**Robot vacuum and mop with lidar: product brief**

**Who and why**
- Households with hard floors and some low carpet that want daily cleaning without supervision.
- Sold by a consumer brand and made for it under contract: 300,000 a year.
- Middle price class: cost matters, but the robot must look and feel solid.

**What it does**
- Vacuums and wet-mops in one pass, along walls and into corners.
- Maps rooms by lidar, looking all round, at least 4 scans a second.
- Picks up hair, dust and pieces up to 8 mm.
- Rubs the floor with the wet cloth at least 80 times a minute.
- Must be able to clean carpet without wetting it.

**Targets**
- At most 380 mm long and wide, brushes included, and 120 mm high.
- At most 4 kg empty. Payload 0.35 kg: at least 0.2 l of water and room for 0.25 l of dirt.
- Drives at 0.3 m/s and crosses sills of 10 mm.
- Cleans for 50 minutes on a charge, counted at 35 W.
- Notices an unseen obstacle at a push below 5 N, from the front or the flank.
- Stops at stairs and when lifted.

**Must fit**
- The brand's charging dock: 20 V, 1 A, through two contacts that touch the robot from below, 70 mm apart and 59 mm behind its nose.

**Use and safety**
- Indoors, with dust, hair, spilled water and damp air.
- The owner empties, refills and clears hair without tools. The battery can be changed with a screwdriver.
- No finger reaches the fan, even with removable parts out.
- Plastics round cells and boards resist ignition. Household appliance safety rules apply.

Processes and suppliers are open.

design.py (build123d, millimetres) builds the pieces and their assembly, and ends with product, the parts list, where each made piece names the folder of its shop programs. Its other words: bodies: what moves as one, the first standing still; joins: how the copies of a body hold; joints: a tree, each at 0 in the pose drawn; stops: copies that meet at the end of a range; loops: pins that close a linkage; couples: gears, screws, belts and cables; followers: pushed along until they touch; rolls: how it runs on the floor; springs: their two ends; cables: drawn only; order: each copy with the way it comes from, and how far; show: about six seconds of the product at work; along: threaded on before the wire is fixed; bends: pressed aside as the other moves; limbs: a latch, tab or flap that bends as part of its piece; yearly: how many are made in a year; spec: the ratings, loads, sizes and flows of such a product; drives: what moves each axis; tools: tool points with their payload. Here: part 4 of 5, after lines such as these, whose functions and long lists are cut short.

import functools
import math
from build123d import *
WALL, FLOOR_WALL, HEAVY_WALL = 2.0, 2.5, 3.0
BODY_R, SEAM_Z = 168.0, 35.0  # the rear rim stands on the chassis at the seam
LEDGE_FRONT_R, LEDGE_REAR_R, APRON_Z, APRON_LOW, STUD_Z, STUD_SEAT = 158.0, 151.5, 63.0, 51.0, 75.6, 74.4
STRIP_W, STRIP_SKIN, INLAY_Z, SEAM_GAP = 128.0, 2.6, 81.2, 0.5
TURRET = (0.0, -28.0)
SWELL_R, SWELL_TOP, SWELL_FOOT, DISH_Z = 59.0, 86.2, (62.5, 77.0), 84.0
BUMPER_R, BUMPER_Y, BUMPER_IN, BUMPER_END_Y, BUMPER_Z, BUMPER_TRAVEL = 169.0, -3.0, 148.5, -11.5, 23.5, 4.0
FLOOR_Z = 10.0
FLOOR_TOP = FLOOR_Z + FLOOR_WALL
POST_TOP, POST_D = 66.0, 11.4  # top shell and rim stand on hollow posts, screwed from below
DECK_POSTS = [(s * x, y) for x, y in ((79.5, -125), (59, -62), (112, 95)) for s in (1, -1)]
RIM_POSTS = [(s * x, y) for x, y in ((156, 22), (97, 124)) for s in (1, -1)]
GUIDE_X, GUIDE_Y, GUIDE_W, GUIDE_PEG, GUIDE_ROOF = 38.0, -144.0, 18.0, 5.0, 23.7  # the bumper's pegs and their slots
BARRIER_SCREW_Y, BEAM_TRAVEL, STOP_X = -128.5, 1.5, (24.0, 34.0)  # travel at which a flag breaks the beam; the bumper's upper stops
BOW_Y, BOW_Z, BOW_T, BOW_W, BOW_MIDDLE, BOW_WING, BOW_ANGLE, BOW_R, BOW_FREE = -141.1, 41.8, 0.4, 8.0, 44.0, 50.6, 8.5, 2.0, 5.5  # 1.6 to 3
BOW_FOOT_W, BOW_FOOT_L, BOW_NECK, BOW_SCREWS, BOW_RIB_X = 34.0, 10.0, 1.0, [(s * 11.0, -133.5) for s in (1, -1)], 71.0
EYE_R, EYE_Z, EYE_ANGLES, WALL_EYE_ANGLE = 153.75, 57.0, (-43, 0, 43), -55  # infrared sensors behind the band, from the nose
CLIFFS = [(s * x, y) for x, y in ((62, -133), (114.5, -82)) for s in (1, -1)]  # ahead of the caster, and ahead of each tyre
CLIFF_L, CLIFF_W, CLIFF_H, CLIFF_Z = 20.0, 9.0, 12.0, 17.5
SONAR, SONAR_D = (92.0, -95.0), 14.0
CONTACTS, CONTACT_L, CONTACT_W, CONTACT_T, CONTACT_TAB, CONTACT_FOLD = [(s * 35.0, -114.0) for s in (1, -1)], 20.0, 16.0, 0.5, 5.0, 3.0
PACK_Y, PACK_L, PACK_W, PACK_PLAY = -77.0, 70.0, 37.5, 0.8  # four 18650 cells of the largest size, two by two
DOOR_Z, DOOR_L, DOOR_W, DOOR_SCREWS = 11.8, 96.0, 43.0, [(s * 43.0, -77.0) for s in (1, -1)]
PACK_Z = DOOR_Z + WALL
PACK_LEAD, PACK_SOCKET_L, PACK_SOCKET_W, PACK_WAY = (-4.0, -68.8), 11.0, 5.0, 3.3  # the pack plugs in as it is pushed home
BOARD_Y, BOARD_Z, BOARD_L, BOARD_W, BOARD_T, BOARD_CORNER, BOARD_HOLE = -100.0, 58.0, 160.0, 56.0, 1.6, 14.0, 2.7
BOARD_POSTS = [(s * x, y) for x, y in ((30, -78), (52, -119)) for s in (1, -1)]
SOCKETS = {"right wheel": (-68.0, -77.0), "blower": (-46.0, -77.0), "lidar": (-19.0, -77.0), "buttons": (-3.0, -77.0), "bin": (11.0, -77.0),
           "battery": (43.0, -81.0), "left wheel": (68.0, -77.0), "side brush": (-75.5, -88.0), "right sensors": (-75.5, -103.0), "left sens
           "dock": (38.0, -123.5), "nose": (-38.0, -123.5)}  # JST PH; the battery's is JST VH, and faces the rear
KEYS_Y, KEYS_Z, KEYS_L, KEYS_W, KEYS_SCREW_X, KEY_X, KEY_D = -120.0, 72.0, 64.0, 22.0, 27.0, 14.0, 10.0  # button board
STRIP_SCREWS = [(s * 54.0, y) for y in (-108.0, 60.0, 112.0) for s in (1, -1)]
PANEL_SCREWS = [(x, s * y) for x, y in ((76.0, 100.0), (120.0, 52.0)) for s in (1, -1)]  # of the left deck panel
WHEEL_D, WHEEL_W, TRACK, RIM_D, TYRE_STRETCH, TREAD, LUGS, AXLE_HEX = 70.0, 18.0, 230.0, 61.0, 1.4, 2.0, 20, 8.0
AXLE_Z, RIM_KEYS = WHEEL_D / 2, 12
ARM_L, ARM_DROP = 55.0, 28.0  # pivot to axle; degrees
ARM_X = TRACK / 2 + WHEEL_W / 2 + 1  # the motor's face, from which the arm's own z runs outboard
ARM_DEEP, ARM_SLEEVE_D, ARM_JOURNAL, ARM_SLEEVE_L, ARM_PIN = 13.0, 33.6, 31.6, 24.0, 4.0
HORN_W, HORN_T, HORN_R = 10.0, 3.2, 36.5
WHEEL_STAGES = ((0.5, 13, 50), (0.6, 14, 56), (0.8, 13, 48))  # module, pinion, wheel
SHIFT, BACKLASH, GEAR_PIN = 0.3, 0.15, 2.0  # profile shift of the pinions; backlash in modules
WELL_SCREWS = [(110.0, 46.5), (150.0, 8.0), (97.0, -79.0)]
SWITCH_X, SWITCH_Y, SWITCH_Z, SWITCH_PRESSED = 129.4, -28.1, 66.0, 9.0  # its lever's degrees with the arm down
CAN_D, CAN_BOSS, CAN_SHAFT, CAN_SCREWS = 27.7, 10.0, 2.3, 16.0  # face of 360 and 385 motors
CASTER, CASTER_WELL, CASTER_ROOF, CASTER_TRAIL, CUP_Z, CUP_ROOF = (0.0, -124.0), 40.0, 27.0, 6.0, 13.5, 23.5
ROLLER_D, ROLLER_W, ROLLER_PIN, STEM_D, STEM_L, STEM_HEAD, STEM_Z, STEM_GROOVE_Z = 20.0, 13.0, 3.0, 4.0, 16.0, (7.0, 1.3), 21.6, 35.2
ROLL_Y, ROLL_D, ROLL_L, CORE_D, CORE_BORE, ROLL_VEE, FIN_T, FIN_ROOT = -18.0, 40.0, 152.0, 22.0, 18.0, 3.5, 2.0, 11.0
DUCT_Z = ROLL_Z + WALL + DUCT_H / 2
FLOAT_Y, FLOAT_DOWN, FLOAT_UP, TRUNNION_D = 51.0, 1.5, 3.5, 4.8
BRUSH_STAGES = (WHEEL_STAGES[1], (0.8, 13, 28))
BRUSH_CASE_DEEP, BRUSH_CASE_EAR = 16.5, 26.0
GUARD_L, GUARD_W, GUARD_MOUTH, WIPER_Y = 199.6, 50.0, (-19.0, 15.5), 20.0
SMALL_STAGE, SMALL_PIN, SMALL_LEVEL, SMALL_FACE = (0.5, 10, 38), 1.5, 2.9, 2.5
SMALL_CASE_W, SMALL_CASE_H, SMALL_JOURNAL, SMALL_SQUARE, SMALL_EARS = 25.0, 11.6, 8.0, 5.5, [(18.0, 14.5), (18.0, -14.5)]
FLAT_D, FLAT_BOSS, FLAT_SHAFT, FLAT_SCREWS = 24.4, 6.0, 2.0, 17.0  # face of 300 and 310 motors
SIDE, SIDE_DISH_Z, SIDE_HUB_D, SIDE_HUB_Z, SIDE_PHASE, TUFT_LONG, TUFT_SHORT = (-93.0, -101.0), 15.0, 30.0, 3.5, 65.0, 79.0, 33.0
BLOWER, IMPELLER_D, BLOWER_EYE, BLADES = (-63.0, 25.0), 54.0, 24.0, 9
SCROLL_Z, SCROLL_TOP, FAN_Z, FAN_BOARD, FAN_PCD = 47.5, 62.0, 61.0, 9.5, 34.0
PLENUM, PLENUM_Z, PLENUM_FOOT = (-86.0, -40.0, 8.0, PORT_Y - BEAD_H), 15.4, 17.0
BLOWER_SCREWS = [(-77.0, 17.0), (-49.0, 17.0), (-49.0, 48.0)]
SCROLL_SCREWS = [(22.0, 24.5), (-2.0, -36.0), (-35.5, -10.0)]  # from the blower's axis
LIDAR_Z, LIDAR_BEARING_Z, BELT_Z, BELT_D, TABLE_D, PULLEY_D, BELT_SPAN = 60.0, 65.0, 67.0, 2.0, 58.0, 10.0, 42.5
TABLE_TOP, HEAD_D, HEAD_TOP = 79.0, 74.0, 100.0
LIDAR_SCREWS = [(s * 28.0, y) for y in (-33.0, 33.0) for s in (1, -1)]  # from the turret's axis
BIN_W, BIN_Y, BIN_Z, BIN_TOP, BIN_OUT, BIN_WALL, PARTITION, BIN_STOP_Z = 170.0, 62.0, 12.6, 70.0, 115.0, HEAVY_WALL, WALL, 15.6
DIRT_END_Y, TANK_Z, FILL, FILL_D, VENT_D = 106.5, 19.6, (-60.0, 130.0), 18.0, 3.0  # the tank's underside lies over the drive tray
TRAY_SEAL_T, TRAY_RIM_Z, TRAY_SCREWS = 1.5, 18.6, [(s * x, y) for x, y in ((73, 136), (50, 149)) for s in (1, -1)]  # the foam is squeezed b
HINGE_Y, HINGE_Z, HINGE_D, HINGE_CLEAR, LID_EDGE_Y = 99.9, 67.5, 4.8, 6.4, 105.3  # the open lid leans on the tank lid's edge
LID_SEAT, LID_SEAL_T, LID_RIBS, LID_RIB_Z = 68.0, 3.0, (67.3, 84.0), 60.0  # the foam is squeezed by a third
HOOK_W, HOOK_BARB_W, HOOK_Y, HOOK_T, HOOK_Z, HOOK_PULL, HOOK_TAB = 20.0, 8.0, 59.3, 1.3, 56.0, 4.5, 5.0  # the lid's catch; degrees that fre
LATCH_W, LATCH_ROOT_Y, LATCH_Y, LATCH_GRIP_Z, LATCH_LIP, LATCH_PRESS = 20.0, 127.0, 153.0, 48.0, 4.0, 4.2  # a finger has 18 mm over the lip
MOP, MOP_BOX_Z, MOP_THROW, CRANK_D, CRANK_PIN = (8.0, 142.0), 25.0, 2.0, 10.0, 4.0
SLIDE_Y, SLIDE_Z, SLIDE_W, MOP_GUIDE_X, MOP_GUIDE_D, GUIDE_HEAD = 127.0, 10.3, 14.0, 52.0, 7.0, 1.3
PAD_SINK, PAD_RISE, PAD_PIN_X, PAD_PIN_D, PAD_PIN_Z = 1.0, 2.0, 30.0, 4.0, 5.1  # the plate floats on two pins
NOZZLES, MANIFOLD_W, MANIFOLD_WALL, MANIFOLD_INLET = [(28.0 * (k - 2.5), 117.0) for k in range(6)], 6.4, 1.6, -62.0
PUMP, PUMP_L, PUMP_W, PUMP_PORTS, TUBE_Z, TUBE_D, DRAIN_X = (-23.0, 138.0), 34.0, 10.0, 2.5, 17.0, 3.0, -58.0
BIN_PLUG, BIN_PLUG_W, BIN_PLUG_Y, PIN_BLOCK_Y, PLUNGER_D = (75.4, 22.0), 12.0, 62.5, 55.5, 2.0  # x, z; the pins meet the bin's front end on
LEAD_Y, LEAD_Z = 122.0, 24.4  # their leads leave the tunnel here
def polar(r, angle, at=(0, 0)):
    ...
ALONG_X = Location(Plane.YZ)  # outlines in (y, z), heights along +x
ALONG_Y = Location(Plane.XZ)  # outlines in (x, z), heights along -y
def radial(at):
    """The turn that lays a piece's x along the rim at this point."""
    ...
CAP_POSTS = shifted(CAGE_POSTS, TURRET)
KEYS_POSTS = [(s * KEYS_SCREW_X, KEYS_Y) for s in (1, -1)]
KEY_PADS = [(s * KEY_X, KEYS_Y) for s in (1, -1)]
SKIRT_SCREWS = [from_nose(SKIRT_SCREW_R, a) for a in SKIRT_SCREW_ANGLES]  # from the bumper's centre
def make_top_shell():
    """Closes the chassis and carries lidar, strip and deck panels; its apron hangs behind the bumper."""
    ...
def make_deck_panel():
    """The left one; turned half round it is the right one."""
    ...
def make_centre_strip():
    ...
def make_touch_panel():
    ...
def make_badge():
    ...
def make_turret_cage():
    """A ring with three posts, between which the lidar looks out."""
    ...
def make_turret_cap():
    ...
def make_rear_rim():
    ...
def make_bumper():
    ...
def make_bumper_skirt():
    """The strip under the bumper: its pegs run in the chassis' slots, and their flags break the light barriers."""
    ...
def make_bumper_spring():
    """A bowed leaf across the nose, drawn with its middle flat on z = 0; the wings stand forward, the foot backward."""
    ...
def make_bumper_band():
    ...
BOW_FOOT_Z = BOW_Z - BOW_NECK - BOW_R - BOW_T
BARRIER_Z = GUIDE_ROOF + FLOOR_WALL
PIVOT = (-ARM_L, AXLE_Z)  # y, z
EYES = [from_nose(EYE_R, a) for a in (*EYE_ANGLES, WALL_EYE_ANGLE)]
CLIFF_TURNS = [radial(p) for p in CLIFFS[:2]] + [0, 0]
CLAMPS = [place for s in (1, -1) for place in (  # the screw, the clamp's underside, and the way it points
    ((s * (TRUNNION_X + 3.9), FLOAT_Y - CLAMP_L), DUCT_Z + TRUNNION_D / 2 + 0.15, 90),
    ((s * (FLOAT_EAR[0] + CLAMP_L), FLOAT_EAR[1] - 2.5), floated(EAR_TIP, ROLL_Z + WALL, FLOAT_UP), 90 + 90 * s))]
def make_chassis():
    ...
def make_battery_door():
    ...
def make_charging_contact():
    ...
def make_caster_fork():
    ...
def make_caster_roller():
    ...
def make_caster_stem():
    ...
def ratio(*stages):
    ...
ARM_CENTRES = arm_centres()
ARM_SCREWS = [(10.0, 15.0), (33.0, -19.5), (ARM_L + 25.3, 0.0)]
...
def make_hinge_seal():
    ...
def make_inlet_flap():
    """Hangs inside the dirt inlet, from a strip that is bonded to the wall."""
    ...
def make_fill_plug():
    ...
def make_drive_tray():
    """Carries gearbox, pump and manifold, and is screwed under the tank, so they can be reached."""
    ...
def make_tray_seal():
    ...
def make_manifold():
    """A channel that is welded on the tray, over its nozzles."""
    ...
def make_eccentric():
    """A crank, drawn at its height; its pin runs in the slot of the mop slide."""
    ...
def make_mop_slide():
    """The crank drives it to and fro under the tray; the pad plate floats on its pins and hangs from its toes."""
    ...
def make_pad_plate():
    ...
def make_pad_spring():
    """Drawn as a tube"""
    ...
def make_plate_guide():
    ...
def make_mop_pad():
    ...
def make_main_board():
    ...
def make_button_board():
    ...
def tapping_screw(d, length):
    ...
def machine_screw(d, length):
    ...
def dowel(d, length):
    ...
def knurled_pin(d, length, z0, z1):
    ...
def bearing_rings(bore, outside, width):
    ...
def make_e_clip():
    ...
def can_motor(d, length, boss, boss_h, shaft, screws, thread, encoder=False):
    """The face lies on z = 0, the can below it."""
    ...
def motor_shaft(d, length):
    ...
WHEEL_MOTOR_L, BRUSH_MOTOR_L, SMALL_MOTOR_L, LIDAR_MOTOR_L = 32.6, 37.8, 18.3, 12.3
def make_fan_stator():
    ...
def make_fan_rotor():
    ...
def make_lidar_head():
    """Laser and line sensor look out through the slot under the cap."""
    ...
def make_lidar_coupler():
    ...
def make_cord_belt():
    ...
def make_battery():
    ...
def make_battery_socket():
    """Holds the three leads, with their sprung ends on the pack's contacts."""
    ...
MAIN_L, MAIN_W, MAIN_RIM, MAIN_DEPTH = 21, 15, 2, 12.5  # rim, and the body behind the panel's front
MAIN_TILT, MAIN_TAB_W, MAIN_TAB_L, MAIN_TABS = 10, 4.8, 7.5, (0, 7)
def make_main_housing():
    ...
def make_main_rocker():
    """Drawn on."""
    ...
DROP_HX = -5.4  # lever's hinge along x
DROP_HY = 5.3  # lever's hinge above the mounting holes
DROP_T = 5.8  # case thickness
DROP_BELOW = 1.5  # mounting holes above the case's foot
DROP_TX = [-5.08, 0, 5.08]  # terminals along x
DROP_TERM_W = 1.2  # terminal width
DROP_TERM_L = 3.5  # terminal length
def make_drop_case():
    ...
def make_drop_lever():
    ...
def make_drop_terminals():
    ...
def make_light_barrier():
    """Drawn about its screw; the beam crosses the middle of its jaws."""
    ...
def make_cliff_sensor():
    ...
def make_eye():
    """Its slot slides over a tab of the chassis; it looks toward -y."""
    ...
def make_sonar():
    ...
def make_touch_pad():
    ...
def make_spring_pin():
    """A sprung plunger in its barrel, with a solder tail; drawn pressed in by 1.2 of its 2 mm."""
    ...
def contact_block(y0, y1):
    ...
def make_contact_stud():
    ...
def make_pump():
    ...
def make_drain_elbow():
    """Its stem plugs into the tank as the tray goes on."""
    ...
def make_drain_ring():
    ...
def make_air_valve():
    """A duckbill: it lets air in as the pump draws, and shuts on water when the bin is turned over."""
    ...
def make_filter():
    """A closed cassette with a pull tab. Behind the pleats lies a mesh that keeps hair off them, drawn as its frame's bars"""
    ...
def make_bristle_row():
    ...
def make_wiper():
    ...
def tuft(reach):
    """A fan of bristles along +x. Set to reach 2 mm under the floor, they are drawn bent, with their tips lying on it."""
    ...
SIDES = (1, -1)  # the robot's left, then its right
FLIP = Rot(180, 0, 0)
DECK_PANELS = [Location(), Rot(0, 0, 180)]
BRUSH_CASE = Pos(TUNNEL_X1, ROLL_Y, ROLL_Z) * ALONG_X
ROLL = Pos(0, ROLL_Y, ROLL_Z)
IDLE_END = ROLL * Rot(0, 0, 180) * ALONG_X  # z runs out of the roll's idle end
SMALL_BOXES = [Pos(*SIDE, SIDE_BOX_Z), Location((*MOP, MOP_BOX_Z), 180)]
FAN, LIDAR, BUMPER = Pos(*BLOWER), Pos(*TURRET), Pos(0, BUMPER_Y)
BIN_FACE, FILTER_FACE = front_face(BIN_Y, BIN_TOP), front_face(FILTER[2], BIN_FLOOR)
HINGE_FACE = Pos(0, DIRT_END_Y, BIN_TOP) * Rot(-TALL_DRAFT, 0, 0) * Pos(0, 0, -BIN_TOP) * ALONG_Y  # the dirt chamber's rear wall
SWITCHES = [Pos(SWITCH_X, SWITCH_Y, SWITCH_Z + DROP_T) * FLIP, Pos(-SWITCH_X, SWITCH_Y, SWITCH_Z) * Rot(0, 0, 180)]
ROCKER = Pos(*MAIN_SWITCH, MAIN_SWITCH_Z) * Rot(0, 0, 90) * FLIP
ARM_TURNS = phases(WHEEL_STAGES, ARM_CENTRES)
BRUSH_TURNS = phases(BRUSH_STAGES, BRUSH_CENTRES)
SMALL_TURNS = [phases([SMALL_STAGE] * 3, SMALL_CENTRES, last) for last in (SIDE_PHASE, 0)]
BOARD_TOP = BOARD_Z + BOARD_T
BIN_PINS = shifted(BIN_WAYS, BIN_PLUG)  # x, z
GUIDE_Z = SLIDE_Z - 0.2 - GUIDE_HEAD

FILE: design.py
def arm_frame(side):
    return Pos(side * ARM_X, *PIVOT) * ALONG_X


def on_arm(side, at, z, turn=0.0):
    """A place in the left or right arm, with z outboard."""
    return arm_frame(side) * Pos(*at, side * z) * Rot(0, 0, turn) * (FLIP if side < 0 else Location())


def at_height(points, z, frame=Location(), up=True):
    """Places of screws; up: the head lies toward +z of the frame."""
    return [frame * Pos(*p, z) * (Location() if up else FLIP) for p in points]


def copies(places, part):
    return [place * part for place in places]


def on_arms(part, points, z, turn=0.0):
    return copies([on_arm(s, p, z, turn) for s in SIDES for p in points], part)


def in_boxes(part, points, z, gear=None):
    return copies([box * Pos(*p, z) * Rot(0, 0, 0 if gear is None else turns[gear]) for box, turns in zip(SMALL_BOXES, SMALL_TURNS) for p in points], part)


if __name__ == "__main__":
    small_gear, second_gear = make_small_gear(), make_second_gear()
    motor_at, first_at, second_at, axle_at = ARM_CENTRES
    lidar_rings, drive_rings, idle_rings = bearing_rings(20, 32, 7), bearing_rings(12, 21, 5), bearing_rings(8, 16, 5)
    assembly = Compound(children=[
        Location() * make_chassis(),  # Chassis-1
        Location() * make_top_shell(),  # Top shell-1
        *copies(DECK_PANELS, make_deck_panel()),  # Deck panel
        *copies([place for panel in DECK_PANELS for place in at_height(PANEL_SCREWS, STUD_SEAT, panel, False)], tapping_screw(2.2, 6.5)),  # Panel screw
        Location() * make_centre_strip(),  # Centre strip-1
        Location() * make_touch_panel(),  # Touch panel-1
        Location() * make_badge(),  # Badge-1

        LIDAR * make_turret_cage(),  # Turret cage-1
        LIDAR * make_turret_cap(),  # Turret cap-1
        Location() * make_rear_rim(),  # Rear rim-1
        *copies(at_height(DECK_POSTS + RIM_POSTS, POST_TOP - FLOOR_WALL, up=False), tapping_screw(2.9, 9.5)),  # Shell screw
        *copies(at_height(STRIP_SCREWS, STUD_SEAT, up=False), tapping_screw(2.2, 6.5)),  # Strip screw
        *copies(at_height(CAP_POSTS, DISH_Z - STRIP_SKIN, up=False), tapping_screw(2.2, 16)),  # Cap screw
        BUMPER * make_bumper(),  # Bumper-1
        BUMPER * make_bumper_band(),  # Bumper band-1
        BUMPER * make_bumper_skirt(),  # Bumper skirt-1
        *copies(at_height(SKIRT_SCREWS, BUMPER_Z - WALL, BUMPER, False), tapping_screw(2.2, 6.5)),  # Skirt screw
        Pos(0, BOW_Y, BOW_Z) * ALONG_Y * make_bumper_spring(),  # Bumper spring-1
        *copies(at_height(BOW_SCREWS, BOW_FOOT_Z + BOW_T), tapping_screw(2.9, 6.5)),  # Leaf screw
        *copies([Pos(s * GUIDE_X, BARRIER_SCREW_Y, BARRIER_Z) for s in SIDES], make_light_barrier()),  # Bump sensor
        *copies([Pos(s * GUIDE_X, BARRIER_SCREW_Y, BARRIER_Z + 1.6) for s in SIDES], tapping_screw(2.2, 6.5)),  # Sensor screw
        *copies([Location((*p, CLIFF_Z), turn) for p, turn in zip(CLIFFS, CLIFF_TURNS)], make_cliff_sensor()),  # Cliff sensor
        *copies([Location((*p, EYE_Z), radial(p)) for p in EYES], make_eye()),  # Infrared sensor
        Pos(*SONAR, FLOOR_TOP) * make_sonar(),  # Floor sensor-1
        *copies(at_height(CONTACTS, FLOOR_Z - CONTACT_T), make_charging_contact()),  # Charging contact
        Pos(0, PACK_Y, PACK_Z) * make_battery(),  # Battery-1
        Pos(*PACK_LEAD, PACK_Z + PACK_W) * make_battery_socket(),  # Battery socket-1
        ROCKER * make_main_housing(),  # Main switch-1
        ROCKER * make_main_rocker(),  # Main switch rocker-1
        Pos(0, PACK_Y, DOOR_Z) * make_battery_door(),  # Battery door-1
        *copies(at_height(DOOR_SCREWS, DOOR_Z, up=False), tapping_screw(2.9, 9.5)),  # Door screw
        Pos(0, BOARD_Y, BOARD_Z) * make_main_board(),  # Main board-1
        *copies(at_height(BOARD_POSTS, BOARD_TOP), tapping_screw(2.2, 6.5)),  # Board screw
        Pos(0, KEYS_Y, KEYS_Z) * make_button_board(),  # Button board-1
        *copies(at_height(KEYS_POSTS, KEYS_Z, up=False), tapping_screw(2.2, 6.5)),  # Button board screw
        *copies(at_height(KEY_PADS, KEYS_Z + BOARD_T), make_touch_pad()),  # Touch pad
        Pos(BIN_PLUG[0], 0, BIN_PLUG[1]) * contact_block(PIN_BLOCK_Y, BIN_PLUG_Y - 0.8),  # Spring contacts-1
        *copies([Pos(x, 0, z) for x, z in BIN_PINS], make_spring_pin()),  # Spring pin
        Pos(*CASTER) * make_caster_fork(),  # Caster fork-1
        Pos(*CASTER, STEM_Z) * make_caster_stem(),  # Caster stem-1
        Pos(*CASTER, STEM_GROOVE_Z) * Rot(0, 0, -90) * make_e_clip(),  # Caster clip-1
        Pos(0, CASTER[1] + CASTER_TRAIL, ROLLER_D / 2) * ALONG_X * make_caster_roller(),  # Caster roller-1
        Pos(-9, CASTER[1] + CASTER_TRAIL, ROLLER_D / 2) * ALONG_X * knurled_pin(ROLLER_PIN, 18, 15.7, 18),  # Roller pin-1
        Location() * make_left_wheel_housing(),  # Left wheel housing-1
        Location() * make_right_wheel_housing(),  # Right wheel housing-1
        *copies(at_height([(s * x, y) for s in SIDES for x, y in WELL_SCREWS], SEAM_Z + WALL), tapping_screw(2.9, 9.5)),  # Housing screw
        arm_frame(1) * make_left_arm_case(),  # Left arm case-1
        arm_frame(-1) * make_right_arm_case(),  # Right arm case-1
        arm_frame(1) * make_left_arm_lid(),  # Left arm lid-1
        arm_frame(-1) * make_right_arm_lid(),  # Right arm lid-1
        *on_arms(tapping_screw(2.2, 9.5), ARM_SCREWS, ARM_DEEP + WALL - 0.7),  # Arm screw
        *on_arms(knurled_pin(ARM_PIN, 8, 0, 4), [motor_at], ARM_PIN_SEAT),  # Arm pin
        *on_arms(dowel(GEAR_PIN, 14), [first_at], PIN_SEATS[0]),  # Gear pin
        *on_arms(dowel(GEAR_PIN, 16), [second_at], PIN_SEATS[1]),  # Long gear pin
        *on_arms(can_motor(CAN_D, WHEEL_MOTOR_L, CAN_BOSS, 2, CAN_SHAFT, CAN_SCREWS, 2.5, True), [motor_at], 0, ARM_MOTOR_TURN),  # Wheel motor
        *on_arms(motor_shaft(CAN_SHAFT, 10), [motor_at], 0, ARM_TURNS[0]),  # Wheel motor shaft
        *on_arms(machine_screw(2.5, 5), ARM_MOTOR_SCREWS, WALL),  # Wheel motor screw
        *on_arms(make_wheel_pinion(), [motor_at], 2.8, ARM_TURNS[0]),  # Wheel pinion
        *on_arms(make_first_gear(), [first_at], FIRST_Z, ARM_TURNS[1]),  # First gear
        *on_arms(second_gear, [second_at], SECOND_Z, ARM_TURNS[2]),  # Second gear
        *on_arms(make_axle_gear(), [axle_at], 0),  # Axle gear
        *on_arms(make_wheel_hub(), [axle_at], -1 - WHEEL_W),  # Wheel hub
        *on_arms(make_tyre(), [axle_at], -1 - WHEEL_W),  # Tyre
        *copies([on_arm(s, axle_at, HUB_WEB - 1 - WHEEL_W) * FLIP for s in SIDES], tapping_screw(2.9, 9.5)),  # Wheel screw
        *copies([Pos(s * HORN_X, NOTCH_Y, AXLE_Z + HORN_R) * ALONG_Y for s in SIDES], make_arm_spring()),  # Arm spring
        *copies(SWITCHES, make_drop_case()),  # Drop switch
        *copies(at_height([(s * x, y) for s in SIDES for x, y in SWITCH_SCREWS], SWITCH_Z + DROP_T), tapping_screw(1.8, 10)),  # Switch screw
        *copies(SWITCHES, make_drop_terminals()),  # Drop switch terminals
        *copies(SWITCHES, make_drop_lever()),  # Drop switch lever
        Location() * make_brush_housing(),  # Brush housing-1
        *copies([Location((*p, z), turn) for p, z, turn in CLAMPS], make_brush_clamp()),  # Brush clamp
        *copies([Pos(*p, z + FLOOR_WALL) for p, z, _ in CLAMPS], tapping_screw(2.9, 9.5)),  # Clamp screw
        BRUSH_CASE * make_brush_gear_case(),  # Brush gear case-1
        *copies(at_height(BRUSH_CASE_SCREWS, FLOOR_WALL, BRUSH_CASE), tapping_screw(2.9, 9.5)),  # Brush case screw
        BRUSH_CASE * Pos(0, 0, BRUSH_CASE_DEEP) * make_brush_gear_cover(),  # Brush gear cover-1
        *copies(at_height(BRUSH_COVER_SCREWS, BRUSH_CASE_DEEP + WALL, BRUSH_CASE), tapping_screw(2.2, 6.5)),  # Brush cover screw
        BRUSH_CASE * Pos(*BRUSH_CENTRES[0]) * can_motor(CAN_D, BRUSH_MOTOR_L, CAN_BOSS, 2, CAN_SHAFT, CAN_SCREWS, 2.5),  # Brush motor-1
        BRUSH_CASE * Pos(*BRUSH_CENTRES[0]) * Rot(0, 0, BRUSH_TURNS[0]) * motor_shaft(CAN_SHAFT, 14),  # Brush motor shaft-1
        *copies(at_height(BRUSH_MOTOR_SCREWS, FLOOR_WALL, BRUSH_CASE), machine_screw(2.5, 5)),  # Brush motor screw
        BRUSH_CASE * Pos(*BRUSH_CENTRES[0], 5) * Rot(0, 0, BRUSH_TURNS[0]) * make_brush_pinion(),  # Brush pinion-1
        BRUSH_CASE * Pos(*BRUSH_CENTRES[1], BRUSH_GEAR_Z) * Rot(0, 0, BRUSH_TURNS[1]) * second_gear,  # Second gear-3
        BRUSH_CASE * Pos(*BRUSH_CENTRES[1], 2.4) * dowel(GEAR_PIN, 16),  # Long gear pin-3
        BRUSH_CASE * make_roll_gear(),  # Roll gear-1
        BRUSH_CASE * Pos(0, 0, 1) * drive_rings[0],  # Drive bearing inner ring-1
        BRUSH_CASE * Pos(0, 0, 1) * drive_rings[1],  # Drive bearing outer ring-1
        ROLL * make_roll_core(),  # Roll core-1
        *copies([ROLL * Rot(a, 0, 0) for a in (0, 180)], make_roll_fin()),  # Roll fin
        *copies([ROLL * Rot(a, 0, 0) for a in (90, 270)], make_bristle_row()),  # Bristle row
        *copies([end * Pos(0, 0, ROLL_L / 2) for end in (ROLL * ALONG_X, IDLE_END)], make_roll_plug()),  # Roll plug
        IDLE_END * Pos(0, 0, CAP_X) * idle_rings[0],  # Idle bearing inner ring-1
        IDLE_END * Pos(0, 0, CAP_X) * idle_rings[1],  # Idle bearing outer ring-1
        IDLE_END * Pos(0, 0, CAP_X) * make_roll_cap(),  # Roll cap-1
        Location() * make_brush_guard(),  # Brush guard-1
        Pos(0, ROLL_Y + WIPER_Y) * make_wiper(),  # Bristle strip-1
        *copies(SMALL_BOXES, make_small_gear_case()),  # Small gear case
        *copies(SMALL_BOXES, make_small_gear_lid()),  # Small gear lid
        *in_boxes(tapping_screw(2.9, 19), SMALL_EARS, SMALL_EAR_TOP),  # Gearbox screw
        *in_boxes(dowel(SMALL_PIN, 12), SMALL_CENTRES[1:3], 0.8),  # Small pin
        *copies([box * Pos(*SMALL_CENTRES[0], SMALL_CASE_H + WALL) * Rot(0, 0, 90) * FLIP for box in SMALL_BOXES], can_motor(FLAT_D, SMALL_MOTOR_L, FLAT_BOSS, 1.2, FLAT_SHAFT, FLAT_SCREWS, 2)),  # Small motor
        *copies([box * Pos(*SMALL_CENTRES[0], SMALL_CASE_H + WALL) * Rot(0, 0, turns[0]) * FLIP for box, turns in zip(SMALL_BOXES, SMALL_TURNS)], motor_shaft(FLAT_SHAFT, 8)),  # Small motor shaft
        *copies([place for box in SMALL_BOXES for place in at_height(SMALL_MOTOR_SCREWS, SMALL_CASE_H, box, False)], machine_screw(2, 4)),  # Small motor screw
        *in_boxes(make_small_pinion(), SMALL_CENTRES[:1], SMALL_Z + 2 * SMALL_LEVEL - 0.3, 0),  # Small pinion
        *in_boxes(small_gear, SMALL_CENTRES[1:2], SMALL_Z + SMALL_LEVEL, 1),  # Small gear
        *in_boxes(small_gear, SMALL_CENTRES[2:3], SMALL_Z, 2),  # Small gear
        *in_boxes(make_small_output_gear(), SMALL_CENTRES[3:], 0, 3),  # Small output gear
        Location((*SIDE, 0), SIDE_PHASE) * make_side_brush_hub(),  # Side brush hub-1
        Location((*SIDE, 0), SIDE_PHASE) * tuft(TUFT_LONG),  # Long tuft-1
        *copies([Location((*SIDE, 0), SIDE_PHASE + a) for a in TUFT_ANGLES[1:]], tuft(TUFT_SHORT)),  # Short tuft
        FAN * Pos(0, 0, FLOOR_TOP) * make_blower_seal(),  # Blower seal-1
        FAN * make_blower_scroll(),  # Blower scroll-1
        FAN * make_blower_lid(),  # Blower lid-1
        *copies(at_height(BLOWER_SCREWS, PLENUM_FOOT - FLOOR_WALL, up=False), tapping_screw(2.9, 9.5)),  # Blower screw
        *copies(at_height(SCROLL_SCREWS, SCROLL_TOP + WALL, FAN), tapping_screw(2.2, 6.5)),  # Scroll screw
        FAN * Pos(0, 0, FAN_Z) * make_fan_stator(),  # Blower motor-1
        FAN * Pos(0, 0, FAN_Z) * make_fan_rotor(),  # Blower rotor-1
        *copies(at_height(FAN_POSTS, FAN_Z + FAN_BOARD + 1.6, FAN), tapping_screw(2.9, 8)),  # Blower motor screw
        FAN * make_impeller(),  # Impeller-1
        FAN * Pos(0, 0, IMPELLER_Z) * make_impeller_shroud(),  # Impeller shroud-1
        LIDAR * make_lidar_base(),  # Lidar base-1
        *copies(at_height(LIDAR_SCREWS, LIDAR_Z, LIDAR, False), tapping_screw(2.9, 9.5)),  # Lidar screw
        LIDAR * Pos(0, 0, LIDAR_BEARING_Z) * lidar_rings[0],  # Lidar bearing inner ring-1
        LIDAR * Pos(0, 0, LIDAR_BEARING_Z) * lidar_rings[1],  # Lidar bearing outer ring-1
        LIDAR * make_lidar_table(),  # Lidar table-1
        LIDAR * make_lidar_head(),  # Lidar head-1
        *copies(at_height(HEAD_SCREWS, TABLE_TOP - WALL, LIDAR, False), machine_screw(2, 5)),  # Head screw
        LIDAR * make_lidar_coupler(),  # Lidar coupler-1
        LIDAR * Pos(*LIDAR_MOTOR, LIDAR_Z) * can_motor(FLAT_D, LIDAR_MOTOR_L, FLAT_BOSS, 1.2, FLAT_SHAFT, FLAT_SCREWS, 2),  # Lidar motor-1
        LIDAR * Pos(*LIDAR_MOTOR, LIDAR_Z) * motor_shaft(FLAT_SHAFT, 8),  # Lidar motor shaft-1
        *copies(at_height(LIDAR_MOTOR_SCREWS, LIDAR_Z + WALL, LIDAR), machine_screw(2, 4)),  # Lidar motor screw
        LIDAR * Pos(*LIDAR_MOTOR, BELT_Z) * make_lidar_pulley(),  # Lidar pulley-1
        LIDAR * Pos(*LIDAR_MOTOR, BELT_Z) * Rot(0, 0, -90) * make_cord_belt(),  # Lidar belt-1
        Location() * make_bin_body(),  # Bin body-1
        Location() * make_tank_lid(),  # Tank lid-1
        Location() * make_bin_lid(),  # Bin lid-1
        Pos(0, 0, BIN_TOP - LID_SEAL_T) * make_lid_seal(),  # Lid seal-1
        HINGE_FACE * Pos(0, HINGE_Z - 0.9) * make_hinge_seal(),  # Hinge seal-1
        Location() * make_inlet_flap(),  # Inlet flap-1
        Pos(*FILL, LID_TOP - 1) * make_fill_plug(),  # Fill plug-1
        Pos(*FILL, LID_TOP - 1) * make_air_valve(),  # Air valve-1
        Location() * make_filter(),  # Filter-1
        BIN_FACE * make_inlet_seal(),  # Inlet seal-1
        *copies([BIN_FACE, FILTER_FACE], make_outlet_seal()),  # Outlet seal
        Pos(BIN_PLUG[0], 0, BIN_PLUG[1]) * contact_block(BIN_PLUG_Y, BIN_PLUG_Y + 4),  # Contact pads-1
        *copies([Pos(x, 0, z) for x, z in BIN_PINS], make_contact_stud()),  # Contact stud
        Location() * make_drive_tray(),  # Drive tray-1
        Pos(0, 0, TANK_Z - TRAY_SEAL_T) * make_tray_seal(),  # Tray seal-1
        *copies(at_height(TRAY_SCREWS, TRAY_HEAD_Z, up=False), tapping_screw(2.9, 9.5)),  # Tray screw
        Location() * make_manifold(),  # Manifold-1
        Pos(*PUMP) * make_pump(),  # Pump-1
        Pos(*DRAIN) * make_drain_elbow(),  # Drain elbow-1
        Pos(*DRAIN, TANK_Z + 0.6) * make_drain_ring(),  # Drain ring-1
        Pos(*MOP) * make_eccentric(),  # Eccentric-1
        Location() * make_mop_slide(),  # Mop slide-1
        *copies(at_height(MOP_GUIDES, GUIDE_Z), make_plate_guide()),  # Plate guide
        *copies(at_height(MOP_GUIDES, GUIDE_Z, up=False), tapping_screw(2.9, 19)),  # Guide screw
        *copies(at_height(PAD_PINS, PLATE_FACE), make_pad_spring()),  # Pad spring
        Location() * make_pad_plate(),  # Pad plate-1
        Location() * make_mop_pad(),  # Mop pad-1
    ])


# ================================================================ product
X, Y, Z = [1, 0, 0], [0, 1, 0], [0, 0, 1]
BACK, UP, DOWN, FRONT = Y, Z, [0, 0, -1], [0, -1, 0]
GREY, DARK, BLACK, WHITE = "#666870 plastic", "#4a4c53 plastic", "#17181b plastic", "#e9e7df plastic"
HANDS = (("left", 1, 1), ("right", -1, 2))  # name, side, number of its copies


def named(piece, *numbers):
    return [f"{piece}-{n}" for n in numbers]


def one(*pieces):
    return [f"{piece}-1" for piece in pieces]


def nth(piece, n, each):
    """The copies of the nth module, which has this many of them."""
    return named(piece, *range((n - 1) * each + 1, n * each + 1))


def spot(place):
    return [round(v, 3) for v in place.position]


def box(*corners):
    return [[pick(values) for values in zip(*map(spot, corners))] for pick in (min, max)]


def made(material, finish, *names, **words):
    return {name: {"folder": name.lower().replace(" ", "_"), "material": material, "finish": finish, **words} for name in names}


def bought(name, material, finish, grams, **words):
    return {"bought": name, "material": material, "finish": finish, "grams": grams, **words}


def standard(name, *pieces):
    return {piece: {"bought": name} for piece in pieces}


def tapped(points, d, pitch, z, depth):
    return [{"male": False, "d": d, "pitch": pitch, "from": [*p, z], "to": [*p, z + depth]} for p in points]


def motor(piece, name, grams, screws, d, pitch):
    return {piece: bought(name, "steel", "zinc steel", grams, threads=tapped([(s * screws / 2, 0) for s in SIDES], d, pitch, 0, -4)),
            f"{piece} shaft": bought(name, "steel", "steel", 0.45 if screws == CAN_SCREWS else 0.27)}


def hinge(name, on, moves, at, axis, **words):
    return {"name": name, "type": "hinge", "on": on, "moves": moves, "at": at, "axis": axis, **words}


def put(names, way=None, travel=40, **words):
    names = [names] if isinstance(names, str) else names
    return {"put": names, **({"from": way, "travel": travel} if way else {}), **words}


def group(name, *steps):
    return {"group": name, "steps": list(steps)}


def lead(d, corners, body="chassis", first=None, finish="black plastic"):
    """A cable along straight runs, bent at 3.3 diameters; first: the body that carries its start."""
    points = [Vector(c) for c in corners]
    ways = [(b - a).normalized() for a, b in zip(points, points[1:])]
    through = [(first or body, points[0], ways[0])]
    for corner, before, after in zip(points[1:], ways, ways[1:]):
        back = 3.3 * d * math.tan(math.radians(before.get_angle(after)) / 2)
        through += [(body, corner - before * back, before), (body, corner + after * back, after)]
    through.append((body, points[-1], ways[-1]))
    return {"d": d, "finish": finish, "through": [[on, [round(v, 2) for v in p], [round(v, 3) for v in way]] for on, p, way in through]}


def loom(d, colours, corners, starts=None, ends=None, **carriers):
    """Leads side by side; starts, ends: their terminals, if these lie apart."""
    points = [Vector(c) for c in corners]
    ways = [(b - a).normalized() for a, b in zip(points, points[1:])]
    side = Vector(starts[0]) - Vector(starts[-1]) if starts else Vector(1, 1, 0)
    side = (side - ways[0] * side.dot(ways[0])).normalized() * 1.1 * d
    offsets = [side]
    for before, after in zip(ways, ways[1:]):
        mitre = before + after
        offsets.append(side - before * (side.dot(mitre) / before.dot(mitre)))
        side = offsets[-1] - after * offsets[-1].dot(after)
    runs = [[p + offset * ((len(colours) - 1) / 2 - k) for p, offset in zip(points, offsets + [side])] for k in range(len(colours))]
    return [lead(d, [starts[k] if starts else run[0], *run[1:-1], ends[k] if ends else run[-1]], finish=f"{colours[k]} plastic", **carriers) for k, run in enumerate(runs)]


def pair(d, colour, *route, **words):
    return loom(d, (colour, "black"), *route, **words)


def plug(socket, dx=0.0, dy=0.0, z=71.0):
    """The last two corners of a cable that comes down into a socket of the main board."""
    x, y = SOCKETS[socket]
    return [(x + dx, y + dy, z), (x + dx, y + dy, BOARD_TOP)]


def pins_of(socket, count):
    """The pins of a socket that lies along x, from the first."""
    x, y = SOCKETS[socket]
    return [(x + 2 * k - count + 1, y, BOARD_TOP) for k in range(count)]


bodies, joints, couples, joins, cables = {"chassis": []}, [], [], [], []


def gear_train(on, stages, shafts, axis):
    """Bodies, hinges and couples of a spur train. shafts: (joint, place, copies with the gear first), from the motor to the output."""
    for joint, place, members in shafts:
        bodies[joint] = members
        joints.append(hinge(joint, on, joint, spot(place), axis))
    for stage, fast, slow in reversed(list(zip(stages, shafts, shafts[1:]))):
        couples.append({"follows": fast[0], "drive": slow[0], "ratio": -ratio(stage), "between": [fast[2][0], slow[2][0]]})


# ---------------------------------------------------------------- wheel modules
def arm_steps(hand, s, n):
    out, inward, Hand = [s, 0, 0], [-s, 0, 0], hand.title()
    return [group(f"{hand} motor", put([f"Wheel motor-{n}", f"Wheel motor shaft-{n}"]), put(f"Wheel pinion-{n}", out, 15)),
            group(f"{hand} wheel", put(f"Wheel hub-{n}"), put(f"Tyre-{n}", out, 25)),
            group(f"{hand} arm", put(f"{Hand} arm case-1"), put(f"@{hand} motor", inward, 45), put(nth("Wheel motor screw", n, 2), out, 25),
                  put([f"Gear pin-{n}", f"Long gear pin-{n}"], out, 20),
                  put(f"Axle gear-{n}", out, 30), put(f"First gear-{n}", out, 20), put(f"Second gear-{n}", out, 20), put(f"{Hand} arm lid-1", out, 20),
                  put(f"Arm pin-{n}", out, 20),
                  put(nth("Arm screw", n, 3), out, 20), put(f"@{hand} wheel", inward, 50), put(f"Wheel screw-{n}", inward, 25)),
            put(f"@{hand} arm", UP, 80), put(f"{Hand} wheel housing-1", UP, 60), put(nth("Housing screw", n, 3), UP, 50),
            put([f"Drop switch-{n}", f"Drop switch lever-{n}", f"Drop switch terminals-{n}"], UP, 20), put(nth("Switch screw", n, 2), UP, 20),
            put(f"Arm spring-{n}", UP, 20)]


for hand, s, n in HANDS:
    arm, case, lid = f"{hand} arm", f"{hand.title()} arm case-1", f"{hand.title()} arm lid-1"
    bodies[arm] = [case, lid, f"Arm pin-{n}", f"Wheel motor-{n}", *nth("Arm screw", n, 3), f"Gear pin-{n}", f"Long gear pin-{n}",
                   *nth("Wheel motor screw", n, 2)]
    bodies[f"{hand} drop switch"] = [f"Drop switch lever-{n}"]
    joints.append(hinge(arm, "chassis", arm, [s * ARM_X, *PIVOT], [-1, 0, 0], range=[0, ARM_DROP], lifted=True))
    joints.append(hinge(f"{hand} drop switch", "chassis", f"{hand} drop switch", spot(SWITCHES[n - 1] * Pos(DROP_HX, DROP_HY, DROP_T / 2)), [0, 0, s],
                  range=[0, SWITCH_PRESSED + 1.5]))
    members = [[f"Wheel pinion-{n}", f"Wheel motor shaft-{n}"], [f"First gear-{n}"], [f"Second gear-{n}"],
               [f"Axle gear-{n}", f"Wheel hub-{n}", f"Tyre-{n}", f"Wheel screw-{n}"]]
    names = [f"{hand} {part}" for part in ("rotor", "first gear", "second gear", "wheel")]
    gear_train(arm, WHEEL_STAGES, list(zip(names, [on_arm(s, p, 5) for p in ARM_CENTRES], members)), X)
    joins += [[f"Wheel pinion-{n}", f"Wheel motor shaft-{n}", "press"], [f"Arm pin-{n}", lid, "press"]]
    joins += [[f"Tyre-{n}", f"Wheel hub-{n}", "press"]]  # stretched on, over the rim's keys
    joins += [[f"{gear_pin}-{n}", case, "press"] for gear_pin in ("Gear pin", "Long gear pin")]  # a light fit; each is shut in between two blind seats

# ---------------------------------------------------------------- brushroll, side brush and mop drive
bodies["brush unit"] = (one("Brush housing", "Brush gear case", "Brush gear cover", "Brush motor", "Drive bearing outer ring", "Idle bearing outer ring", "Roll cap",
                            "Brush guard", "Bristle strip")
                        + ["Long gear pin-3"] + nth("Brush case screw", 1, 2) + nth("Brush cover screw", 1, 3) + nth("Brush motor screw", 1, 2))
joints.append(hinge("brush unit", "chassis", "brush unit", [0, FLOAT_Y, DUCT_Z], [-1, 0, 0], range=[-FLOAT_DOWN, FLOAT_UP], lifted=True, holds_by="load"))  # the floor carries it

gear_train("brush unit", BRUSH_STAGES, list(zip(
    ("brush rotor", "brush gear", "brushroll"), [BRUSH_CASE * Pos(*p, 8) for p in BRUSH_CENTRES],
    (one("Brush pinion", "Brush motor shaft"), ["Second gear-3"],
     one("Roll gear", "Roll core", "Drive bearing inner ring", "Idle bearing inner ring") + named("Roll plug", 1, 2) + named("Roll fin", 1, 2) + named("Bristle row",
         1, 2)))), X)
for n, (name, on, driven) in enumerate((("side brush", "chassis", one("Side brush hub", "Long tuft") + named("Short tuft", 1, 2)),
                                       ("mop crank", "bin", one("Eccentric"))), 1):
    members = [[f"Small pinion-{n}", f"Small motor shaft-{n}"], [f"Small gear-{n}"], [f"Small gear-{n + 2}"], [f"Small output gear-{n}", *driven]]
    if on == "bin":
        joints.append({"name": "bin", "type": "slide", "on": "chassis", "moves": "bin", "at": [0, BIN_Y, BIN_Z], "axis": BACK, "range": [0, BIN_OUT],
                      "comes_out": True, "after": {"latch": LATCH_PRESS}})
    gear_train(on, [SMALL_STAGE] * 3, list(zip([f"{name} rotor", f"{name} upper gear", f"{name} lower gear", name],
               [SMALL_BOXES[n - 1] * Pos(*p, 5) for p in SMALL_CENTRES], members)), Z)
    joins += [[f"Small pinion-{n}", f"Small motor shaft-{n}", "press"], *[[small_pin, f"Small gear case-{n}", "press"] for small_pin in nth("Small pin", n, 2)]]


def small_gearbox_steps(n):
    """Built up in place, from the case to the screws."""
    return [group(f"small motor {n}", put([f"Small motor-{n}", f"Small motor shaft-{n}"]), put(f"Small pinion-{n}", DOWN, 12)),
            group(f"small lid {n}", put(f"Small gear lid-{n}"), put(f"@small motor {n}", UP, 15), put(nth("Small motor screw", n, 2), DOWN, 15)),
            group(f"small case {n}", put(f"Small gear case-{n}"), put(nth("Small pin", n, 2), UP, 15), put(f"Small output gear-{n}", UP, 25),
                  put(f"Small gear-{n + 2}", UP, 15), put(f"Small gear-{n}", UP, 15)),
            put(f"@small case {n}", UP, 70), put(f"@small lid {n}", UP, 70), put(nth("Gearbox screw", n, 2), UP, 70)]


bodies |= {
    "bumper": one("Bumper", "Bumper band", "Bumper skirt") + nth("Skirt screw", 1, 6),
    "caster": one("Caster fork", "Caster stem", "Caster clip", "Roller pin"),
    "caster roller": one("Caster roller"),
    "blower": one("Blower rotor", "Impeller", "Impeller shroud"),
    "lidar": one("Lidar table", "Lidar head", "Lidar bearing outer ring") + nth("Head screw", 1, 3),
    "lidar rotor": one("Lidar pulley", "Lidar motor shaft"),
    "main switch": one("Main switch rocker"),
    "bin": one("Bin body", "Tank lid", "Fill plug", "Air valve", "Filter", "Inlet seal", "Inlet flap", "Hinge seal", "Contact pads", "Drive tray", "Tray seal", "Manifold",
               "Pump", "Drain elbow", "Drain ring")
           + ["Small gear case-2", "Small gear lid-2", "Small motor-2"]
           + nth("Contact stud", 1, 4) + nth("Gearbox screw", 2, 2) + nth("Small pin", 2, 2) + nth("Small motor screw", 2, 2)
           + named("Outlet seal", 1, 2) + nth("Tray screw", 1, 4) + named("Plate guide", 1, 2) + named("Guide screw", 1, 2),
    "bin lid": one("Bin lid", "Lid seal"),
    "mop slide": one("Mop slide") + named("Pad spring", 1, 2),
    "mop plate": one("Pad plate", "Mop pad"),
}
joints += [
    {"name": "bumper", "type": "slide", "on": "chassis", "moves": "bumper", "at": [0, GUIDE_Y, GUIDE_ROOF], "axis": BACK, "range": [0, BUMPER_TRAVEL]},
    hinge("caster", "chassis", "caster", [*CASTER, CASTER_ROOF], Z),
    hinge("caster roller", "caster", "caster roller", [0, CASTER[1] + CASTER_TRAIL, ROLLER_D / 2], X),
    hinge("blower", "chassis", "blower", [*BLOWER, FAN_Z], DOWN),
    hinge("lidar", "chassis", "lidar", [*TURRET, BELT_Z], Z),
    hinge("lidar rotor", "chassis", "lidar rotor", spot(LIDAR * Pos(*LIDAR_MOTOR, BELT_Z)), Z),
    hinge("bin lid", "bin", "bin lid", [0, HINGE_Y, HINGE_Z], [-1, 0, 0], range=[0, LID_OPEN], after={"latch": LATCH_PRESS, "bin": BIN_OUT, "lid catch": HOOK_PULL},
          holds_by="hand"),
    {"name": "mop slide", "type": "slide", "on": "bin", "moves": "mop slide", "at": [0, SLIDE_Y, SLIDE_Z], "axis": X, "range": [-MOP_THROW, MOP_THROW]},
    {"name": "mop plate", "type": "slide", "on": "mop slide", "moves": "mop plate", "at": [0, SLIDE_Y, PLATE_FACE], "axis": UP, "range": [-PAD_SINK, PAD_RISE], "lifted": True},
    hinge("main switch", "chassis", "main switch", spot(ROCKER * Pos(0, 0, MAIN_RIM / 2)), X, range=[-2 * MAIN_TILT, 0], holds_by=one("Main switch rocker", "Main switch")),
]
couples.append({"follows": "lidar rotor", "drive": "lidar", "between": ["Lidar pulley-1", "Lidar table-1"], "belt": "Lidar belt-1"})
joins += [[f"{a}-1", f"{b}-1", how] for a, b, how in (
    ("Touch panel", "Centre strip", "glue"), ("Badge", "Centre strip", "glue"), ("Bumper band", "Bumper", "glue"), ("Spring contacts", "Chassis", "glue"),
    ("Floor sensor", "Chassis", "glue"), ("Battery socket", "Chassis", "glue"), ("Blower seal", "Chassis", "glue"), ("Main switch", "Chassis", "snap"),
    ("Caster stem", "Caster fork", "press"),  # a light fit; head and clip hold it
    ("Roller pin", "Caster fork", "press"), ("Brush pinion", "Brush motor shaft", "press"), ("Lidar pulley", "Lidar motor shaft", "press"),
    ("Impeller", "Blower rotor", "press"), ("Impeller shroud", "Impeller", "weld"),
    # bonded against their shoulders: the adhesive takes up the scatter of the moulded seats
    ("Drive bearing outer ring", "Brush gear case", "glue"), ("Idle bearing outer ring", "Roll cap", "glue"),
    ("Lidar bearing inner ring", "Lidar base", "glue"), ("Lidar bearing outer ring", "Lidar table", "glue"),
    ("Side brush hub", "Small output gear", "snap"),
    ("Brush guard", "Brush housing", "snap"), ("Bristle strip", "Brush guard", "glue"), ("Long tuft", "Side brush hub", "glue"), ("Lidar coupler", "Lidar base", "glue"),
    ("Tank lid", "Bin body", "weld"), ("Fill plug", "Tank lid", "press"), ("Air valve", "Fill plug", "press"), ("Contact pads", "Bin body", "glue"),
    ("Manifold", "Drive tray", "weld"), ("Pump", "Drive tray", "glue"), ("Drain elbow", "Drive tray", "glue"), ("Tray seal", "Bin body", "glue"),
    ("Inlet seal", "Bin body", "glue"), ("Outlet seal", "Bin body", "glue"), ("Hinge seal", "Bin body", "glue"), ("Lid seal", "Bin lid", "glue"),
    ("Inlet flap", "Bin body", "glue"),
    ("Mop pad", "Pad plate", "glue"),  # on hook tape, from which it peels for washing
)]
# light fits, each shut in along its axis: by the gear cover, the guard's rib, the mop slide and the gear cover again
joins += [["Drive bearing inner ring-1", "Roll gear-1", "press"], ["Idle bearing inner ring-1", "Roll plug-2", "press"],
          ["Eccentric-1", "Small output gear-2", "press"], ["Long gear pin-3", "Brush gear case-1", "press"]]
joins += [["Outlet seal-2", "Filter-1", "glue"], ["Filter-1", "Bin body-1", "snap"]]  # detent and squeezed foam hold the filter with some 5 N
joins += [[copy, f"{host}-1", how] for piece, count, host, how in (
    ("Infrared sensor", 4, "Chassis", "press"),  # the top shell's apron keeps them on their tabs
    ("Charging contact", 2, "Chassis", "stake"),  # their tabs are folded over
    ("Cliff sensor", 4, "Chassis", "glue"), ("Touch pad", 2, "Button board", "glue"),
    ("Roll plug", 2, "Roll core", "glue"), ("Roll fin", 2, "Roll core", "glue"), ("Bristle row", 2, "Roll core", "glue"),
    ("Short tuft", 2, "Side brush hub", "glue"),
) for copy in nth(piece, 1, count)]

# ---------------------------------------------------------------- cables
# Rails, all on the main board:
#   VBAT    14.4 V (12 to 16.8), 3 A running and 9 A at most, from the pack (its own protection and thermistor) through the main switch and fuse F1;
#           switch, pack socket, plug (JST VH), leads (1 mm2) and fuse are all for 10 A
#   +5V     1 A, step-down converter U2: lidar motor, and through switch Q7 the lidar head
#   +3V3    1 A, step-down converter U3: controller, gyroscope, navigation computer, sensors, buttons, pump
#           Both start with the main switch or on the dock, and stay on while the controller holds them; it lets go before the pack is flat.
#   DOCK    20 V, 1 A, from the charging contacts through the charger U8 to VBAT. The charger is off unless the controller turns it on, and the controller
#           ends the charge at 0.13 A; comparator U9 stops it below 0 and above 45 C, whatever the controller does.
# Wheel motors: bridges U4 and U5, limited to 2 A; motor, Hall encoder and drop switch on the "wheel" sockets.
# Brush motor Q1 and side brush Q2: low-side switches with shunts, by which the controller holds the brush to its plug's 2 A and finds a stall.
# Mop motor Q3 and pump Q4: high-side switches behind resettable fuses, so the bin's contacts are dead unless it mops; their return has a shunt.
# Lidar motor: switch Q5; the head's data goes to the navigation computer A1. Each motor has its free-wheel diode.
# Blower: its own driver, with supply, speed command and tachometer on the "blower" socket.
# Cliff, bump, obstacle, wall and floor sensors: inputs of the controller U1, on the "sensors" and "nose" sockets.
# No brakes: a dropped wheel, a cliff or a stall stops the drives, and the main switch cuts them off.
# Encoders, sensors and the lidar head have three or four cores each, of which two are drawn
PACK_WIRE, POWER, SIGNAL = 2.0, 1.5, 1.0  # over the insulation
for hand, s, n in HANDS:
    sensors, wheel = f"{hand} sensors", f"{hand} wheel"
    front, flank, eye = CLIFFS[n - 1], CLIFFS[n + 1], EYES[1 + s]
    x, y, z = spot(on_arm(s, polar(9.5, ARM_MOTOR_TURN), -WHEEL_MOTOR_L - 7))  # plug on the motor's tail
    switch = [spot(SWITCHES[n - 1] * Pos(terminal, 0.5 - DROP_BELOW - DROP_TERM_L, DROP_T / 2 - s * DROP_TERM_W / 2)) for terminal in DROP_TX[:2]]
    cables += [
        *pair(POWER, "red", [(x, y, z + 1.8), (s * 74, y, z + 1.8), (s * 74, y, 72), *plug(wheel, -4, z=72)], first=f"{hand} arm"),
        *pair(SIGNAL, "yellow", [(x, y, z - 1.8), (s * 69.5, y, z - 1.8), (s * 69.5, y, 68), *plug(wheel, z=68)], first=f"{hand} arm"),
        *pair(SIGNAL, "green", [(s * 127, switch[0][1], switch[0][2]), (s * 124.5, switch[0][1], 74), (s * 112, -28, 74), (s * 108, -62, 70), (s * 90, -85, 70),
                                (SOCKETS[wheel][0] + 4, -85, 70), *plug(wheel, 4, z=70)], switch),
        *pair(SIGNAL, "white", [(*front, CLIFF_Z + CLIFF_H), (*front, 40), (s * 66, -134, 52), (s * 66, -134, 69), *plug(sensors, dy=-7, z=69)]),
        *pair(SIGNAL, "white", [(*flank, CLIFF_Z + CLIFF_H), (*flank, 73), *plug(sensors, dy=7, z=73)]),
        *pair(SIGNAL, "blue", [(s * GUIDE_X, -134, BARRIER_Z + 6), (s * GUIDE_X, -134, 42), (s * 58, -134, 54), (s * 58, -134, 71.5),
              *plug(sensors, dy=-3.5, z=71.5)]),
        *pair(SIGNAL, "blue", [(*eye, EYE_Z + 5), (*eye, 70), *plug(sensors, z=70)]),
        lead(POWER, [(s * (CONTACTS[0][0] - CONTACT_L / 2 + 2), CONTACTS[0][1], FLOOR_TOP + CONTACT_T), (s * 27, -114, 50), (s * 27, -133, 53), (s * 27, -133, 69),
             *plug("dock", -s, z=69)],
             finish="red plastic" if s > 0 else "black plastic"),
    ]
pack_pins = [(PACK_LEAD[0] + PACK_WAY * k, PACK_LEAD[1], PACK_Z + PACK_W) for k in (1, 0, -1)]  # plus, thermistor, minus
pack_plug = [(SOCKETS["battery"][0] + 3.96 * k, SOCKETS["battery"][1], BOARD_TOP + 4.5) for k in (1, 0, -1)]
tabs = [spot(ROCKER * Pos(x, 0, -MAIN_DEPTH - MAIN_TAB_L)) for x in MAIN_TABS]
mop_terminals = [(MOP[0] - SMALL_CENTRES[0][0], MOP[1] - s * FLAT_D / 3, MOP_BOX_Z + SMALL_CASE_H + WALL + SMALL_MOTOR_L + 3) for s in SIDES]
studs, pin_tails = [[(x, y, z) for x, z in BIN_PINS] for y in (BIN_PLUG_Y + 5.5, PIN_BLOCK_Y - 1.5)]
tunnel_run = lambda n, z: [(BIN_PLUG[0], BIN_PLUG_Y + 5.5, BIN_PINS[n][1]), (BIN_PLUG[0], 95, z), (BIN_PLUG[0], LEAD_Y, z)]
cables += [
    lead(PACK_WIRE, [pack_pins[0], (*pack_pins[0][:2], 71.2), (24, PACK_LEAD[1], 71.2), (35, PACK_LEAD[1], 56.2), (*tabs[1][:2], 52), tabs[1]], finish="red plastic"),
    lead(PACK_WIRE, [tabs[0], (*tabs[0][:2], 46), (pack_plug[0][0], -80, 46), (pack_plug[0][0], -46, 46), (pack_plug[0][0], -46, pack_plug[0][2]), pack_plug[0]],
         finish="red plastic"),
    *[lead(d, [start, (*start[:2], z), (x, start[1], z), (x, y, 68), (end[0], y, end[2]), end], finish=f"{colour} plastic")
      for d, colour, (x, y, z), start, end in zip((SIGNAL, PACK_WIRE), ("yellow", "black"), ((51, -41, 72.9), (53, -38, 74.6)), pack_pins[1:], pack_plug[1:])],
    *pair(POWER, "red", [(38.7, ROLL_Y, 57.4), (26, ROLL_Y, 54), (26, -40, 52), (21, -54, 56.6), (21, -68, 56.6), (21, -68, 68.5), (21, -82.5, 68.5), plug("brush")[-1]],
          [(38.7, ROLL_Y + s * CAN_D / 3, 57.4) for s in SIDES], first="brush unit"),
    # the leads of lidar and keys lie in loops with 100 mm to spare, so they are plugged in while the top stands beside the chassis
    *pair(SIGNAL, "yellow", [(*TURRET, LIDAR_Z - 1), (*TURRET, 52), (-66, -34, 52), (-66, -46, 52), (-21, -46, 52), (-21, -56, 56.5), (-21, -68, 56.5), (-21, -68, 69),
                             *plug("lidar", -3, z=69)]),
    *pair(SIGNAL, "red", [(0, 14.5, 44.7), (0, 6, 46), (-10, -8, 52), (-24, -20, 55.5), (-70, -28, 55.5), (-70, -42, 55.5), (-15, -42, 55.5), (-15, -68, 56.5), (-15, -68, 69),
                          *plug("lidar", 3, z=69)], [(s * FLAT_D / 3, 14.5, 44.7) for s in SIDES]),
    *loom(SIGNAL, ("red", "black", "yellow", "yellow", "blue", "blue"), [(0, KEYS_Y - 7.6, KEYS_Z), (0, KEYS_Y - 7.6, 67), (0, -104, 69), (-58, -104, 71), (-58, -88, 71), (-3, -88, 71), *plug("buttons")],
          [(3.6 * (k - 2.5), KEYS_Y - 7.6, KEYS_Z) for k in range(6)], pins_of("buttons", 6)),
    # to the bin: mop motor on ways 1 and 2, pump on 3 and 4
    *[cable for n, colour, z, x in ((0, "red", 52, -2), (2, "yellow", 50, 2)) for cable in pair(
        SIGNAL, colour, [(BIN_PLUG[0], PIN_BLOCK_Y - 1.5, BIN_PINS[n][1]), (BIN_PLUG[0], 49.5 - n, BIN_PINS[n][1]), (BIN_PLUG[0], 51, z), (18 + x, 44, z), (18 + x, -46, z),
                         (11 + x, -55, 56.5), (11 + x, -68, 56.5), (11 + x, -68, 69), *plug("bin", x, z=69)], pin_tails[n:n + 2], pins_of("bin", 4)[n:n + 2])],
    *pair(SIGNAL, "red", [*tunnel_run(0, LEAD_Z + 0.6), (BIN_PLUG[0], LEAD_Y, TUBE_Z), (-19, LEAD_Y, TUBE_Z), (-19, 124.5, 62), (-28, MOP[1], 61)], studs[:2], mop_terminals, body="bin"),
    *pair(SIGNAL, "yellow", [*tunnel_run(2, LEAD_Z - 0.6), (BIN_PLUG[0], LEAD_Y, TUBE_Z - 0.8), (-2.5, LEAD_Y, TUBE_Z - 0.8), (-2.5, PUMP[1], 21), (PUMP[0] + PUMP_L / 2, PUMP[1], 21)],
          studs[2:], body="bin"),
    *pair(POWER, "red", [(BLOWER[0] - 3, BLOWER[1] - 19, 74), (BLOWER[0] - 3, -20, 73), (-48, -45, 71), *plug("blower", -2)]),
    *pair(SIGNAL, "blue", [(BLOWER[0] + 3, BLOWER[1] - 19, 74), (BLOWER[0] + 3, -20, 73), (-44, -42, 71), *plug("blower", 2)]),
    *pair(SIGNAL, "red", [(-57, SIDE[1], 52.4), (-67, SIDE[1], 54.5), (-86, -88, 54.5), (-86, -88, 68), *plug("side brush", z=68)],
          [(-57, SIDE[1] + s * FLAT_D / 3, 52.4) for s in SIDES]),
    *pair(SIGNAL, "blue", [(*EYES[1], EYE_Z + 5), (*EYES[1], 68), (-38, -138, 68), *plug("nose", z=68)]),
    *pair(SIGNAL, "blue", [(*EYES[3], EYE_Z + 5), (*EYES[3], 69), *plug("right sensors", dy=3.5, z=69)]),
    *pair(SIGNAL, "white", [(*SONAR, FLOOR_TOP + 9), (*SONAR, 69), *plug("left sensors", dy=3.5, z=69)]),
    lead(TUBE_D, [(DRAIN_X + 6.5, DRAIN[1], TUBE_Z), (PUMP[0] - PUMP_L / 2 - 4, DRAIN[1], TUBE_Z)], "bin", finish="clear"),  # silicone tube, tank to pump
    lead(TUBE_D, [(PUMP[0] - PUMP_L / 2 - 4, PUMP[1] - PUMP_PORTS, TUBE_Z), (MANIFOLD_INLET, PUMP[1] - PUMP_PORTS, TUBE_Z),
                  (MANIFOLD_INLET, NOZZLES[0][1] + MANIFOLD_W / 2 + 4, TUBE_Z)], "bin", finish="clear"),  # pump to manifold
]

WHEEL_MOTOR = "brushed DC motor 360, 14.4 V, 6500 rpm, 6.5 mN m, flatted shaft, with eight-pole Hall encoder"
BLOWER_MOTOR = "brushless fan motor 23.8 mm with driver board, 14.8 V, 16155 rpm, 10 W, knurled shaft"
SWITCH = "subminiature microswitch with lever, 13 x 6, 3 A, PCB"
MAIN = "rectangular rocker switch 21 x 15, cut-out 19.2 x 13, 1-pole, 10 A"
RANGEFINDER = "laser triangulation head with inductive power and optical data coupler, 5 V 1 W"
PIN_BLOCK, PAD_BLOCK = "spring contact block, 4 way, 2 A", "contact pad block, 4 way, 2 A"
LEFT, RIGHT = X, [-1, 0, 0]
STAGE_EFFICIENCY = 0.9


def geared(joint, by, stages, torque, stall, rpm):
    """A drive's rating at the joint, from its motor's torques (N m) and speed."""
    gain = ratio(*stages) * STAGE_EFFICIENCY ** len(stages)
    return {"joint": joint, "by": by, "rated": round(torque * gain, 3), "peak": round(stall * gain, 3), "speed": round(6 * rpm / ratio(*stages))}


product = {
    "name": "Lidar robot vacuum and mop",
    "yearly": 300000,
    "pieces": {
        **made("PC-ABS V0", GREY, "Deck panel", "Centre strip", "Turret cap", "Rear rim", "Bumper"),
        **made("PC-ABS V0", DARK, "Chassis", "Top shell", "Battery door", "Bumper skirt"),  # round the cells and the boards
        **made("PC-ABS", DARK, "Bin body", "Tank lid", "Bin lid", "Drive tray", "Manifold", "Pad plate", "Brush guard"),
        **made("PC", BLACK, "Touch panel", "Badge"),
        **made("PC-ABS V0", BLACK, "Turret cage"),
        **made("PC", DARK, "Bumper band"),  # tinted, passes infrared
        **made("ABS", BLACK, "Wheel hub", "Roll core"),
        **made("PC-ABS", BLACK, "Brush housing"),
        **made("PBT-GF30 V0", BLACK, "Blower scroll", "Blower lid", "Impeller", "Impeller shroud"),  # keeps its size in damp air
        **made("PA6-GF30 V0", BLACK, "Left arm case", "Right arm case", "Left arm lid", "Right arm lid", "Left wheel housing", "Right wheel housing", "Brush gear case",
               "Brush gear cover", "Brush clamp", "Small gear case", "Small gear lid", "Roll plug", "Roll cap", "Lidar base", "Lidar table"),
        **made("PA6", BLACK, "Caster fork", "Side brush hub"),
        **made("PA6", WHITE, "Wheel pinion", "Second gear", "Small pinion"),
        **made("acetal (POM)", WHITE, "First gear", "Axle gear", "Brush pinion", "Roll gear", "Small gear", "Small output gear", "Caster roller", "Lidar pulley",
               "Eccentric", "Mop slide", "Plate guide"),
        **made("TPE", "black rubber", "Tyre"),
        **made("TPU", "#1f8fb0 plastic", "Roll fin"),
        **made("silicone", "#1f8fb0 plastic", "Fill plug"),
        **made("rubber EPDM", "black rubber", "Inlet flap"),
        **made("foam", "black rubber", "Blower seal", "Inlet seal", "Outlet seal", "Lid seal", "Hinge seal", "Tray seal"),
        **made("felt", "light grey felt", "Mop pad"),
        **made("spring steel", "steel", "Arm spring"),
        **made("stainless steel 304", "stainless steel", "Pad spring"),
        **made("stainless spring steel 301", "stainless steel", "Bumper spring", flexible=True),
        **made("brass C260", "nickel", "Charging contact", set=True),
        **made("cold-heading steel C10C", "zinc steel", "Caster stem"),
        **made("FR4", "green", "Main board", "Button board"),
        **standard("TAPPING 2.9x9.5", "Shell screw", "Door screw", "Housing screw", "Wheel screw", "Clamp screw", "Brush case screw", "Blower screw", "Lidar screw",
                   "Tray screw"),
        **standard("TAPPING 2.9x6.5", "Leaf screw"), **standard("TAPPING 2.9x8", "Blower motor screw"), **standard("TAPPING 1.8x10", "Switch screw"),
        **standard("TAPPING 2.9x19", "Gearbox screw", "Guide screw"), **standard("ORING 3x1", "Drain ring"),
